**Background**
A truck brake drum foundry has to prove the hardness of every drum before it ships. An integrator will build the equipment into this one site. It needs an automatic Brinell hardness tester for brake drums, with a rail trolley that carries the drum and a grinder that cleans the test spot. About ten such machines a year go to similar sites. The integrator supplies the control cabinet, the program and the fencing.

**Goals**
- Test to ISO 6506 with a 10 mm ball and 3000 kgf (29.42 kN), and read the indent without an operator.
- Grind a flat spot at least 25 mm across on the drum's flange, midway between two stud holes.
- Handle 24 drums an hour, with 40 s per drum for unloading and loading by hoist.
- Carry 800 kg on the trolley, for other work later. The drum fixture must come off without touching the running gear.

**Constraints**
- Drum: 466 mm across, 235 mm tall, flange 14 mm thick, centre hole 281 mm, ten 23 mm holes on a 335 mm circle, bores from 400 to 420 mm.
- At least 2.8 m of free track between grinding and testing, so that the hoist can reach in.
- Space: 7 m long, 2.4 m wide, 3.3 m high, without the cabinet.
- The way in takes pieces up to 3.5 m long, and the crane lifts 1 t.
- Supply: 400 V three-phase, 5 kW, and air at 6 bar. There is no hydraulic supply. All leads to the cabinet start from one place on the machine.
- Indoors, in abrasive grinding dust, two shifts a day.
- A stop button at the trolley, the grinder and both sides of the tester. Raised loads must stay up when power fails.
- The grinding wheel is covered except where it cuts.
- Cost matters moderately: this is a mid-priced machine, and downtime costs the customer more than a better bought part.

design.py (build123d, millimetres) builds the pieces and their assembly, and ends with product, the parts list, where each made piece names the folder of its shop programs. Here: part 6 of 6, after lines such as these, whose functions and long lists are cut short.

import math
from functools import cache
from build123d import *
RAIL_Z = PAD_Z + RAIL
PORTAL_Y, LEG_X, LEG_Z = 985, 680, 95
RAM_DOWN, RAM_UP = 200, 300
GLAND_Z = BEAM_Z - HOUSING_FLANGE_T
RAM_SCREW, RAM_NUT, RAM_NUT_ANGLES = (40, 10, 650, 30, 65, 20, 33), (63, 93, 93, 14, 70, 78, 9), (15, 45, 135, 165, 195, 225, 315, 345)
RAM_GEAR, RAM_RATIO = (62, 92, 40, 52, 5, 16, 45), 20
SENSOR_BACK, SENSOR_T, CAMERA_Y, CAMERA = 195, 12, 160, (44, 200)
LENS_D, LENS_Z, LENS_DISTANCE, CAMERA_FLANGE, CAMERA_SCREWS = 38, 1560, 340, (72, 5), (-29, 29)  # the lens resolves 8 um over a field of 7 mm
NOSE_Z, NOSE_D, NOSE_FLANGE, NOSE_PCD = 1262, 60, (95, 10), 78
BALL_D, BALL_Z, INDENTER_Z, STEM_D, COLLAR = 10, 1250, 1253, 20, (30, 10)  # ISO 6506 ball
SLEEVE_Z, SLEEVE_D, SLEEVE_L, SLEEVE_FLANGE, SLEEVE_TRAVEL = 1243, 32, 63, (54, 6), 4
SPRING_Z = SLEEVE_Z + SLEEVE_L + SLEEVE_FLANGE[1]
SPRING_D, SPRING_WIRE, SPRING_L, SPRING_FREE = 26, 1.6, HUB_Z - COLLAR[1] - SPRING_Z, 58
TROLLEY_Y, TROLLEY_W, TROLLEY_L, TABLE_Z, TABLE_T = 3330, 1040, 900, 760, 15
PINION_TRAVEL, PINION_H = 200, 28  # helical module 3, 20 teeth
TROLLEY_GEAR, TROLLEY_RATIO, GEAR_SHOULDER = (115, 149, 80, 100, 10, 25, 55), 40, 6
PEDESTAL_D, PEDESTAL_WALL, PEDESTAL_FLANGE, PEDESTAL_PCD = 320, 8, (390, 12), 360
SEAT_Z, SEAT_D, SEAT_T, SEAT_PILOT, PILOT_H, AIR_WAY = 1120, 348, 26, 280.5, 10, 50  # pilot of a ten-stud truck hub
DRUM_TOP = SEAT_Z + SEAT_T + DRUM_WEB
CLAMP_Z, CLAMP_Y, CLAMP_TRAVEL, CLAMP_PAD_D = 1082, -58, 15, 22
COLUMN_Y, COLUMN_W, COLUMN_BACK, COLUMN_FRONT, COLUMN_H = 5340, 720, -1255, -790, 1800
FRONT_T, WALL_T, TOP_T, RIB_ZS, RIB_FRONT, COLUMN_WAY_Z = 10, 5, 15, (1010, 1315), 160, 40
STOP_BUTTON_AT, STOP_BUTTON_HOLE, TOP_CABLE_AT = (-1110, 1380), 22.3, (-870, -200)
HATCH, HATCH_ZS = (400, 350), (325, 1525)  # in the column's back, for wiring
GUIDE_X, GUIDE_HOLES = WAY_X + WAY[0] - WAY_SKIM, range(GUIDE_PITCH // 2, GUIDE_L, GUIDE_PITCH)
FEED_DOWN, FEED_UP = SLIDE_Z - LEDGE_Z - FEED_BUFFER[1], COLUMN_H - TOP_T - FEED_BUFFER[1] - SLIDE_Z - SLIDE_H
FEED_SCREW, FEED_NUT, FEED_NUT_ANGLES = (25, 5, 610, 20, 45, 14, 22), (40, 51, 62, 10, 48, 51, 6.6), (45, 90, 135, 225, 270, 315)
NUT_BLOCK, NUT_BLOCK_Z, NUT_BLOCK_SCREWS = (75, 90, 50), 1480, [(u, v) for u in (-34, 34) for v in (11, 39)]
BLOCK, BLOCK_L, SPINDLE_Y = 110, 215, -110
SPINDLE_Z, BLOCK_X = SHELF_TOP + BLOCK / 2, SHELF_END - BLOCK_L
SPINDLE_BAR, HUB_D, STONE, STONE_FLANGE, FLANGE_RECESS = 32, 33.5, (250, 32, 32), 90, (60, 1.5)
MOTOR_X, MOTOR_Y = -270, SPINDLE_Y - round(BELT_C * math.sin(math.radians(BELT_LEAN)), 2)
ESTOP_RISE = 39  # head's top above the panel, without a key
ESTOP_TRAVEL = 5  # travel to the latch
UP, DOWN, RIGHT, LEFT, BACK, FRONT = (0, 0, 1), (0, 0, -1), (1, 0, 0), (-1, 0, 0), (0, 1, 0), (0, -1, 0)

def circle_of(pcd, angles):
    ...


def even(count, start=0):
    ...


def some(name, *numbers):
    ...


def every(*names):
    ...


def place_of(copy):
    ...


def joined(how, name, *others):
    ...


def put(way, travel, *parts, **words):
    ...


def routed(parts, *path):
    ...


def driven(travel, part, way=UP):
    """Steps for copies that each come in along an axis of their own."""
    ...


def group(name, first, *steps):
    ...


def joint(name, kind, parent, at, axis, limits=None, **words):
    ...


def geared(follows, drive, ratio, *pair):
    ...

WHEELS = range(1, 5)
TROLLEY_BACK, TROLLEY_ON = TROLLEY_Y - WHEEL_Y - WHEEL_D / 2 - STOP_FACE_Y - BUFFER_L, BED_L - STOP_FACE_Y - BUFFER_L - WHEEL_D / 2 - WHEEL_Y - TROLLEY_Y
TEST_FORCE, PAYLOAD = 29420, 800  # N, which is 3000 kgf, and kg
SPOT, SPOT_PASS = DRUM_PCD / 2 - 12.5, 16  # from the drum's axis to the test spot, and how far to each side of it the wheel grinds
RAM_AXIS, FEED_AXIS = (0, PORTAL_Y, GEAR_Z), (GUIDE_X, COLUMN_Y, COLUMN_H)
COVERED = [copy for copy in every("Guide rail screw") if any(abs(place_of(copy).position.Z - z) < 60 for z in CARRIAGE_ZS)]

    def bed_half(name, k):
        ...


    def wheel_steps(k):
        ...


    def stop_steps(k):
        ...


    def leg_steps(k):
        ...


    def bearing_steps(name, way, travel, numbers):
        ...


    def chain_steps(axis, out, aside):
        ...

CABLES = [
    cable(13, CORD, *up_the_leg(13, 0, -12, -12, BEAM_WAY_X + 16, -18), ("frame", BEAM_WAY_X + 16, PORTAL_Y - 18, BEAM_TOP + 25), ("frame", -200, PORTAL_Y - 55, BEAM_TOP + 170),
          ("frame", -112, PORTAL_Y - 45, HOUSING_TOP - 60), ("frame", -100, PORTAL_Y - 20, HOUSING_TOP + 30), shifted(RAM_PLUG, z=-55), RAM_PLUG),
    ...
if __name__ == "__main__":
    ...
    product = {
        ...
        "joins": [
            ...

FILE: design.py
            *joined("weld", "Chain lug", "Column top", "Shelf"), *joined("weld", "Slide plate", "Slide cheek", "Stop lug"),
            *joined("weld", "Arm root", "Shelf", "Arm web", "Arm tube"), *joined("weld", "Shelf", "Arm web"), *joined("weld", "Arm tube", "Shelf", "Arm web", "Arm cap"),
            *joined("weld", "Stand rib", "Stand foot"), *joined("weld", "Belt guard back", "Belt guard band", "Belt guard post"),
            *joined("weld", "Wheel guard back", "Wheel guard band", "Wheel guard post", "Dust spout"),
            *joined("press", "Wheel", "Wheel bearing outer"), *joined("press", "Spindle", "Spindle bearing inner"),
            *joined("press", "Cartridge pin", "Bearing cartridge"), *joined("press", "Gland pin", "Gland"), *joined("press", "Splice dowel", "Splice lug"),
            *joined("press", "Transfer pin", "Measuring sleeve"),  # all pins m6 in H7 with retaining compound; the plain ones are drawn at the nominal size
            *joined("press", "Gland", "Ram bush", "Rod bush", "Wiper", "Rod wiper"), *joined("press", "Wheel", "Hub seal"), *joined("press", "Sensor arm", "Arm plug", "Arm lead plug"),  # sold oversize or ribbed, drawn at the nominal size
            *joined("press", "Grommet", "Near deck", "Table", "Cable pipe", "Column top", "Column rib", "Column far wall", "Beam bottom"), *joined("press", "Beam grommet", "Beam top"),
            *joined("press", "Port plug", "Housing tube"),
            *joined("clamp", "Ram coupling", "Ram ball screw", "Ram gearbox output"), *joined("clamp", "Feed coupling", "Feed ball screw", "Feed servo rotor"),
            *joined("glue", "Lower bellows", "Ledge", "Slide plate"), *joined("glue", "Upper bellows", "Column top", "Slide plate"),  # glued-on hook-and-loop tape, which peels open for greasing
            *joined("rests", "Transfer disc", "Transfer pin"), ["Brake drum-1", "Seat-1", "rests"],
        ],
        "joints": [
            joint("trolley", "slide", "frame", (0, TROLLEY_Y, RAIL_Z), BACK, (-TROLLEY_BACK, TROLLEY_ON), lifts_off=True),  # buffer to buffer; its weight keeps it on the rails
            *[joint(f"wheel {k}", "hinge", "trolley", place_of(f"Wheel-{k}").position, LEFT) for k in WHEELS],
            *[joint(f"side roller {k}", "hinge", "trolley", place_of(f"Side roller-{k}").position, UP) for k in WHEELS],
            joint("pinion", "hinge", "trolley", place_of("Pinion-1").position, DOWN),
            joint("trolley rotor", "hinge", "trolley", place_of("Trolley servo rotor-1").position, DOWN),
            joint("clamp", "slide", "trolley", place_of("Clamp pad-1").position, BACK, (0, CLAMP_TRAVEL)),  # from the drum back; it goes 15 further out, for bores up to 428
            joint("valve lever", "hinge", "trolley", place_of("Valve lever-1").position, UP, (-45, 45), holds_by=["Valve lever-1", "Lever valve-1"]),
            joint("ram", "slide", "frame", (0, PORTAL_Y, GLAND_Z), UP, (-RAM_DOWN, RAM_UP)),
            joint("ram screw", "hinge", "frame", RAM_AXIS, DOWN),
            joint("ram rotor", "hinge", "frame", RAM_AXIS, DOWN),
            joint("sleeve", "slide", "ram", (0, PORTAL_Y, NOSE_Z), UP, (0, SLEEVE_TRAVEL)),
            joint("gauge", "slide", "ram", place_of("Gauge plunger-1").position, UP, (0, SLEEVE_TRAVEL)),
            joint("feed", "slide", "frame", (GUIDE_X, COLUMN_Y, NUT_BLOCK_Z), UP, (-FEED_DOWN, FEED_UP)),  # the lower part is for low work; the controller keeps the wheel off the pedestal
            joint("stop button", "slide", "frame", (place_of("Stop button head-1") * Pos(0, 0, ESTOP_RISE)).position, BACK, (0, ESTOP_TRAVEL)),
            joint("trolley stop button", "slide", "trolley", (place_of("Stop button head-2") * Pos(0, 0, ESTOP_RISE)).position, FRONT, (0, ESTOP_TRAVEL)),
            *[joint(f"portal stop button {k}", "slide", "frame", (place_of(f"Stop station head-{k}") * Pos(0, 0, ESTOP_RISE)).position, FRONT, (0, ESTOP_TRAVEL)) for k in (1, 2)],
            joint("feed screw", "hinge", "frame", FEED_AXIS, DOWN),
            joint("spindle", "hinge", "feed", place_of("Spindle-1").position, RIGHT),
            joint("spindle motor", "hinge", "feed", place_of("Motor pulley-1").position, RIGHT),
        ],
        "stops": [
            {"joint": "trolley", "at": -TROLLEY_BACK, "between": ["Wheel-2", "End buffer-1"]}, {"joint": "trolley", "at": TROLLEY_ON, "between": ["Wheel-1", "End buffer-4"]},
            {"joint": "ram", "at": -RAM_DOWN, "between": ["Piston-1", "Ram buffer-1"]}, {"joint": "ram", "at": RAM_UP, "between": ["Piston-1", "Ram buffer-3"]},
            {"joint": "sleeve", "at": 0, "between": ["Measuring sleeve-1", "Nose-1"]}, {"joint": "sleeve", "at": SLEEVE_TRAVEL, "between": ["Transfer disc-1", "Head body-1"]},
            {"joint": "feed", "at": -FEED_DOWN, "between": ["Stop lug-1", "Feed buffer-1"]}, {"joint": "feed", "at": FEED_UP, "between": ["Stop lug-2", "Feed buffer-2"]},
            {"joint": "clamp", "at": CLAMP_TRAVEL, "between": ["Clamp cylinder rod-1", "Clamp cylinder-1"]},
        ],
        "couples": [
            # the wheels only roll along, pressed on by the trolley's weight; the pinion drives
            *[{"follows": f"wheel {k}", "drive": "trolley", "between": [f"Wheel-{k}", rail], "friction": True} for k, rail in zip(WHEELS, some("Rail", 4, 1, 3, 2))],
            geared("pinion", "trolley", 360 / PINION_TRAVEL, "Pinion-1", "Rack-3"),
            geared("trolley rotor", "pinion", TROLLEY_RATIO, "Trolley gearbox input-1", "Trolley gearbox output-1"),
            geared("ram screw", "ram", 360 / RAM_SCREW[1], "Ram ball screw-1", "Ram ball nut-1"),
            geared("ram rotor", "ram screw", RAM_RATIO, "Ram gearbox input-1", "Ram gearbox output-1"),
            geared("feed screw", "feed", 360 / FEED_SCREW[1], "Feed ball screw-1", "Feed ball nut-1"),
            {"follows": "spindle motor", "drive": "spindle", "between": ["Motor pulley-1", "Spindle pulley-1"], "belt": "V-belt-1"},
        ],
        "followers": [{"joint": "gauge", "between": ["Gauge plunger-1", "Transfer disc-1"], "toward": -1}],
        "springs": [{"copy": "Sleeve spring-1", "from": ["sleeve", [0, PORTAL_Y, SPRING_Z]], "to": ["ram", [0, PORTAL_Y, SPRING_Z + SPRING_L]]}],
        "slings": [["Lower bellows-1", "frame", "feed"], ["Upper bellows-1", "frame", "feed"]],
        "drives": [
            {"joint": "trolley", "by": ["Trolley servo case-1", "Trolley servo rotor-1"], "rated": 2700, "peak": 8000, "speed": 200, "brake": True},
            {"joint": "ram", "by": ["Ram servo case-1", "Ram servo rotor-1"], "rated": 33000, "peak": 45000, "speed": 25, "brake": True},  # the drive limits the peak, for the gearbox and the load cell
            {"joint": "feed", "by": ["Feed servo case-1", "Feed servo rotor-1"], "rated": 2700, "peak": 8000, "speed": 20, "brake": True},
            {"joint": "spindle", "by": ["Spindle motor housing-1", "Spindle motor shaft-1"], "rated": 5.3, "peak": 11, "speed": 15440, "brake": True},
            {"joint": "clamp", "by": ["Clamp cylinder-1", "Clamp cylinder rod-1"], "rated": 750, "peak": 750, "speed": 100},
        ],
        "tools": [{"on": "Seat-1", "at": [0, TROLLEY_Y, SEAT_Z + SEAT_T], "payload_kg": PAYLOAD},
                  {"on": "Carbide ball-1", "at": [0, PORTAL_Y, BALL_Z - BALL_D / 2], "payload_kg": 0}],
        # Supply, all from the control cabinet, which plugs into the connector box. It holds the isolator, a 16 A breaker, a breaker for each drive and the safety relay,
        # which on a stop button brakes every drive to rest, the wheel in 3 s on the inverter's resistor, and then opens both drive contactors (category 1); they also open when the supply fails,
        # and close again only on the start button. The controller keeps a trolley limit tripped until the absolute encoder is back inside it, and runs the trolley
        # under a lowered head or wheel only at creep speed and 1500 N, less than tips it.
        #   230 V three-phase, from a 5 kVA transformer in the cabinet, for the servo drives with overload trip: ram 6 A (9 A peak) on 1.5 mm2, trolley and feed 5 A (15 A) on 1 mm2; each one hybrid cable with earth, brake pair and encoder pair
        #   400 V inverter with overload trip, 50 Hz at most (34 m/s at the wheel), 3.3 A (7 A peak): spindle motor, 4 x 1 mm2 and a brake pair, screened; 400 V motor breaker, 1.8 A: dust collector
        #   earth: 6 mm2 from the box's earth bar to a screw of its own on bare metal of bed, portal, trolley and column; the grinder's slide through its motor's cable and feet
        #   24 V, 10 A, each branch on a 2 A fuse: three servo brakes (0.4 A each, from the servo drives' brake outputs); the spindle motor's brake (1 A, over a contact of each drive contactor, so that it closes when they open); seven limit switches, two light sensors, laser and camera (PLC inputs and Ethernet);
        #     four stop buttons, on column, trolley and both legs (in series in both channels of the safety relay); signal board (0.1 A, through the head's socket), which feeds the load cell with 10 V and passes on the depth gauge
        #   air, 6 bar: shut-off valve, regulator, hand valve, both ends of the clamp cylinder; the hoses are listed with the cables
        #   leads and hoses are tied to both ends of each drag chain
        "cables": CABLES,
        "order": [
            {"put": every("Levelling wedge", "Anchor stud", "Column stud")},
            bed_half("near bed", False), put(UP, 150, "@near bed"), bed_half("far bed", True), put(UP, 300, "@far bed"),
            *driven(90, "Splice bolt"), put(FRONT, 60, "Splice dowel"), *driven(40, "Splice nut"), put(UP, 60, "Anchor washer"), put(UP, 60, "Anchor nut"), *driven(40, "Eye bolt"), put(LEFT, 40, "Connector box"), *driven(30, "Box screw with thread lock"),
            put(UP, 60, some("Rail", 1, 2)), put(UP, 60, some("Rail", 3, 4)), put(UP, 70, "Rail screw"), put(UP, 60, some("Rack", 1, 3, 5)), put(UP, 60, some("Rack", 2, 4)), put(UP, 50, "Rack screw"),

            group("trolley", every("Table"), put(DOWN, 150, "Side tube"), put(DOWN, 150, "End tube", "Cross tube"), put(DOWN, 50, "Wheel cheek", "Hanger", "Roller hanger", "Switch plate", "Chain hanger"), put(DOWN, 20, "Hanger foot"),
                  *[step for k in WHEELS for step in wheel_steps(k)], *driven(130, "Axle"), *driven(40, "Axle washer"), *driven(40, "Axle nut"),
                  group("trolley drive", every("Drive plate"), put(UP, 80, "Trolley gearbox case", "Trolley gearbox output", "Trolley gearbox input"), *driven(40, "Trolley gearbox screw"),
                        put(DOWN, 60, "Pinion"), put(DOWN, 20, "Pinion washer"), put(DOWN, 40, "Pinion screw with thread lock"),
                        put(UP, 50, "Trolley servo case", "Trolley servo rotor"), *driven(30, "Trolley servo screw"), *driven(20, "Trolley servo plug")),
                  routed(["@trolley drive"], (-130, 0, 0), (0, 0, -360)), put(DOWN, 30, "Roller plate"), *driven(40, "Hanger screw"), put(DOWN, 30, "Side roller stud", "Side roller"), put(UP, 20, "Side roller nut"),
                  put(DOWN, 70, "Trolley limit switch"), *driven(30, "Trolley switch screw"), *driven(70, "End skirt", DOWN),
                  group("rear skirt", every("Rear skirt"), put(BACK, 30, ["Emergency stop button-2", "Stop button head-2"]), put(FRONT, 60, some("Stop button nut", 2)), put(FRONT, 60, some("Stop button contacts", 2))),
                  put(BACK, 70, "@rear skirt"), *driven(20, "Side skirt"), *driven(20, "Skirt screw with thread lock"),
                  group("air unit", every("Air regulator"), put(LEFT, 30, "Air shut-off valve")), put(FRONT, 30, "@air unit"), *driven(20, "Regulator screw"), put(UP, 30, "Lever valve", "Valve lever"), *driven(40, "Lever valve screw"),
                  put(UP, 30, "Fixture plate"), put(UP, 50, "Fixture bolt"),
                  group("pedestal", every("Pedestal tube"), put(DOWN, 30, "Pedestal flange"), put(UP, 30, "Seat"),
                        group("clamp", every("Cylinder bracket"), put(FRONT, 30, "Clamp cylinder", "Clamp cylinder rod"), *driven(40, "Cylinder screw")),
                        routed(["@clamp"], (0, 40, 0), (0, 0, -360)), put(UP, 60, "Bracket screw"), put(FRONT, 70, "Clamp pad"), put(UP, 20, "Locating pin"), *driven(20, "Pedestal plug")),
                  put(UP, 30, "@pedestal"), *[routed([copy], (0, 0, 40), (x / 4, y / 4, 0), (0, 0, 400)) for copy, (x, y) in zip(every("Pedestal bolt"), circle_of(PEDESTAL_PCD, even(8, 22.5)))]),
            put(UP, 100, "@trolley"), *chain_steps("Trolley", UP, LEFT),
            *[step for k in WHEELS for step in stop_steps(k)], *driven(100, "Stop bolt"), *driven(30, "Stop nut"), *driven(30, "End buffer"),
            *leg_steps(1), *leg_steps(2), *driven(30, "Leg washer"), *driven(70, "Leg bolt"), put(BACK, 20, "Stop station", "Stop station head"), put(BACK, 70, "Stop station screw"),
            group("beam", every("Beam bottom"), put(UP, 30, "Diaphragm", "Beam end"), put(UP, 230, "Beam side", "Beam back"), put(UP, 30, "Beam top"), put(DOWN, 30, some("Portal flange", 3, 4)), put(UP, 30, some("Chain lug", 1))),
            put(UP, 50, "@beam"), put(UP, 20, "Beam grommet"), put(UP, 70, "Flange bolt"), put(DOWN, 40, "Flange nut"),
            routed(some("Grommet", 8), (0, 0, 100), (30, 0, 0), (0, 160, 0)), put(BACK, 20, "Hand hole cover"), put(BACK, 20, "Hand hole screw"),
            group("loading unit", every("Ram"), put(UP, 30, "Piston"), put(UP, 650, "Ram ball screw", "Ram ball nut"), put(UP, 80, "Ram nut screw"), *driven(50, some("Grease nipple", 1)), put(DOWN, 640, "Guide rod"),
                  put(UP, 60, "Rod screw"),
                  group("gland", every("Gland"), put(UP, 60, "Ram bush", "Rod bush"), put(DOWN, 20, "Wiper", "Rod wiper"), put(UP, 40, some("Ram buffer", 1, 2))),
                  put(DOWN, 430, "@gland"), put(UP, 730, "Housing tube"), *driven(40, "Gland pin"),
                  group("cartridge", every("Bearing cartridge"), *bearing_steps("Ram", DOWN, 70, (3, 2, 1)), put(DOWN, 30, "Ram bearing ring"), put(DOWN, 30, "Ram ring screw"), put(DOWN, 20, some("Ram buffer", 3, 4))),
                  put(UP, 180, "@cartridge"), *driven(40, "Cartridge pin"), put(UP, 90, "Ram lock nut"), put(UP, 70, "Ram coupling"),
                  put(UP, 780, "Housing flange"), put(DOWN, 360, "Wiper plate"), put(DOWN, 40, "Gland screw", "Wiper plate screw")),
            put(DOWN, 800, "@loading unit"), put(DOWN, 420, "Housing screw"), *driven(40, "Ram limit switch"), *driven(20, some("Grease nipple", 2)), *driven(20, "Port plug"),
            group("ram gearing", every("Motor cap"), put(UP, 60, "Ram gearbox case", "Ram gearbox output", "Ram gearbox input"), put(DOWN, 50, "Ram gearbox screw")),
            put(UP, 50, "@ram gearing"), put(UP, 50, "Motor cap screw"), put(UP, 50, "Ram servo case", "Ram servo rotor", "Ram servo cover"), put(UP, 30, "Ram servo screw"), *driven(20, "Ram servo plug"),
            put(DOWN, 30, "Head plate"), put(DOWN, 50, "Head plate screw", "Rod foot screw"),
            group("head", every("Head body"), put(UP, 160, "Depth gauge", "Gauge plunger"), put(UP, 90, "Standoff"), put(UP, 80, "Signal board"), put(UP, 80, "Board screw"), *driven(20, "Head socket"),
                  group("cell", every("Load cell"), put(DOWN, 40, "Indenter"), put(DOWN, 20, "Carbide ball"), put(DOWN, 30, "Ball cap")),
                  put(DOWN, 20, "Transfer disc"), put(DOWN, 30, "@cell"), put(DOWN, 60, "Cell screw"), put(DOWN, 120, "Sleeve spring"),
                  group("sleeve", every("Measuring sleeve"), put(UP, 20, "Transfer pin")), put(DOWN, 170, "@sleeve"), put(DOWN, 220, "Head shell"), put(DOWN, 90, "Head lid"), *driven(20, "Shell screw"), put(DOWN, 70, "Nose"), put(DOWN, 30, "Nose screw"),
                  put(BACK, 20, "Laser range sensor"), *driven(60, "Laser screw"), put(UP, 20, "Sensor plate")),
            put(DOWN, 30, "@head"), put(UP, 70, "Neck screw"), put(UP, 40, "Camera"), put(UP, 20, "Camera screw"), put(UP, 20, "Camera plug"), *driven(20, "Head plug"), *chain_steps("Ram", RIGHT, FRONT),
            group("column", every("Column base"), put(UP, 30, "Column front", "Column back"), put(UP, 900, "Column rib"), put(FRONT, 30, "Column near wall"), put(BACK, 30, "Column far wall"),
                  put(UP, 30, "Column top"), put(RIGHT, 30, "Ledge", "Cable pipe"), put(FRONT, 30, "Arm stub"), put(FRONT, 30, "Sensor arm"), put((0, -1, -1), 60, "Arm brace"), put(UP, 30, some("Chain lug", 2)),
                  put(RIGHT, 10, some("Grommet", 3))),
            put(UP, 80, "@column"), put(UP, 50, "Column washer"), put(UP, 50, "Column nut"),
            group("ways", every("Way tie"), put(RIGHT, 20, "Way")), put(RIGHT, 160, "@ways"), put(RIGHT, 40, "Way bolt"),
            put(RIGHT, 70, "Guide rail", "Carriage"), put(RIGHT, 50, [copy for copy in every("Guide rail screw") if copy not in COVERED]),
            put(RIGHT, 50, COVERED, aside={copy: [0, 0, 90] for copy in every("Carriage")}), *driven(20, "Feed buffer"),
            group("feed drive", every("Feed housing"), *bearing_steps("Feed", DOWN, 40, (2, 1)), put(DOWN, 20, "Feed bearing ring"), put(DOWN, 30, "Feed ring screw"),
                  put(DOWN, 90, "Feed ball screw", "Feed ball nut"), put(UP, 90, "Feed lock nut"), put(UP, 70, "Feed coupling")),
            put(UP, 630, "@feed drive"), put(UP, 40, "Feed housing screw"), put(UP, 40, "Feed servo case", "Feed servo rotor"), put(UP, 30, "Feed servo screw"), *driven(20, "Feed servo plug"),
            routed(every("Nut block"), (0, 0, -360), (120, 0, 0)), put(UP, 30, "Feed nut screw"), *driven(20, some("Grease nipple", 3)),
            group("slide", every("Slide plate"), put(LEFT, 30, "Slide cheek", "Stop lug")),
            put(RIGHT, 160, "@slide"), put(RIGHT, 40, "Carriage screw"), put(RIGHT, 40, "Nut block screw"), put(RIGHT, 160, "Lower bellows", "Upper bellows"),
            group("arm", every("Arm root"), put(RIGHT, 30, "Shelf"), put(RIGHT, 700, "Arm web"), put(RIGHT, 700, "Arm tube"), put(RIGHT, 30, "Arm cap"), put(UP, 30, some("Chain lug", 3))),
            put(RIGHT, 30, "@arm"), put(RIGHT, 40, "Arm bolt"),
            group("grinding head", every("Spindle block"), put(RIGHT, 290, "Spindle"), *bearing_steps("Spindle", LEFT, 90, (1,)), *bearing_steps("Spindle", RIGHT, 120, (2,)), *driven(100, "Spindle cap"),
                  put(BACK, 20, "Spindle key"),
                  group("stand", every("Stand foot"), put(UP, 20, "Stand rib")), put(UP, 20, "@stand"), put(UP, 30, "Stand screw"),
                  group("motor", every("Motor plate"), put(UP, 30, "Spindle motor housing", "Spindle motor cowl", "Spindle motor shaft"),
                        *[routed([copy], (0, 0, 4), (0, math.copysign(40, place_of(copy).position.Y - COLUMN_Y - MOTOR_Y), 0), (0, 0, 260)) for copy in every("Motor nut")], put(DOWN, 50, "Motor bolt")),
                  put(UP, 100, "@motor"), *driven(10, "Tension washer"), *driven(30, "Tension bolt"),
                  group("jack", every("Jack screw"), put(DOWN, 60, "Jack nut")), put(UP, 60, "@jack"),
                  group("belt guard", every("Belt guard back"), put(LEFT, 20, "Belt guard band", "Belt guard post")), put(LEFT, 70, "@belt guard"),
                  group("wheel guard", every("Wheel guard back"), put(RIGHT, 20, "Wheel guard band"), put(RIGHT, 100, "Wheel guard post"), put(LEFT, 20, "Dust spout")), put(RIGHT, 130, "@wheel guard"),
                  *driven(90, "Spindle cap screw"), put(LEFT, 80, "Spindle pulley"), put(LEFT, 80, "Motor pulley"), routed(every("Pulley set screw with thread lock"), (0, 0, 40), (-70, 0, 0)), {"put": every("V-belt"), "in_place": "wound"},
                  put(RIGHT, 110, "Wheel hub"), put(RIGHT, 70, "Grinding wheel"), put(RIGHT, 40, "Wheel flange"), put(LEFT, 30, "Pulley nut with thread lock"), put(RIGHT, 30, "Wheel nut"),
                  put(LEFT, 20, "Belt guard lid"), put(RIGHT, 20, "Wheel guard lid"), *driven(20, "Guard screw with thread lock")),
            put(UP, 120, "@grinding head"), put(DOWN, 40, "Block screw"),
            *chain_steps("Feed", RIGHT, FRONT),
            put(RIGHT, 30, "Feed limit switch", "Trunking"), *driven(40, "Feed switch screw"), *driven(30, "Trunking screw"), put(FRONT, 20, "Light sensor"), *driven(20, "Light sensor screw"),
            *driven(20, "Arm plug"), *driven(20, "Arm lead plug"), put(FRONT, 60, ["Emergency stop button-1", "Stop button head-1"]),
            *[routed(some(name, 1), (0, COLUMN_W / 2 - 60, 0), (0, 0, HATCH_ZS[1] - STOP_BUTTON_AT[1]), (-250, 0, 0)) for name in ("Stop button nut", "Stop button contacts")],
            *[routed(some("Grommet", k), (0, 0, 40), (-170, 200, 0), (0, 0, HATCH_ZS[1] - z - 40), (-280, 0, 0)) for k, z in zip((5, 6), RIB_ZS)], *driven(10, some("Grommet", 1, 2, 4, 7)),
            *[step for name in ("Earth terminal", "Earth screw") for step in (*driven(20, some(name, 1, 2, 3)), put(LEFT, 480, some(name, 4)))],
            put(LEFT, 20, "Hatch cover"), put(LEFT, 20, "Hatch screw with thread lock"), put(UP, 60, "Floor duct", "Dust collector"), put(UP, 260, "Brake drum"),
        ],
        "show": [
            {"move": {"trolley": COLUMN_Y + SPINDLE_Y - SPOT - TROLLEY_Y - SPOT_PASS}, "seconds": 1.5},
            {"move": {"feed": DRUM_TOP + STONE[0] / 2 - SPINDLE_Z, "spindle": 720}, "seconds": 1},
            {"move": {"trolley": COLUMN_Y + SPINDLE_Y - SPOT - TROLLEY_Y + SPOT_PASS, "spindle": 2160}, "seconds": 0.6, "steady": True},
            {"move": {"feed": 0, "spindle": 2880}, "seconds": 0.6},
            {"move": {"trolley": PORTAL_Y - SPOT - TROLLEY_Y, "ram": RAM_UP / 2}, "seconds": 2},
            {"move": {"ram": DRUM_TOP - SLEEVE_Z}, "seconds": 1},
            {"move": {"ram": DRUM_TOP - BALL_Z + BALL_D / 2, "sleeve": BALL_Z - BALL_D / 2 - SLEEVE_Z}, "seconds": 0.5},
            {"move": {"ram": DRUM_TOP + LENS_DISTANCE - LENS_Z, "sleeve": 0}, "seconds": 0.5},
            {"move": {"trolley": PORTAL_Y + CAMERA_Y - SPOT - TROLLEY_Y}, "seconds": 0.8},  # the camera reads the indent
            {"move": {"ram": 0}, "seconds": 0.5},
        ],
        "carries": [{"on": ["Seat-1"], "newtons": TEST_FORCE + PAYLOAD * 9.81}],
        "tolerances": {"together": [["Housing tube", "Bearing cartridge"], ["Housing tube", "Gland"]]},
        "spec": {"grams": 2700000, "volts": 400, "watts": 5000, "loads": [{"on": "Carbide ball-1", "newtons": TEST_FORCE, "way": list(UP)}]},
        "stands": False,
        "mounted": every("Levelling wedge", "Anchor stud", "Column stud", "Column base", "Floor duct"),  # the duct only lies on the floor over the conduit
    }
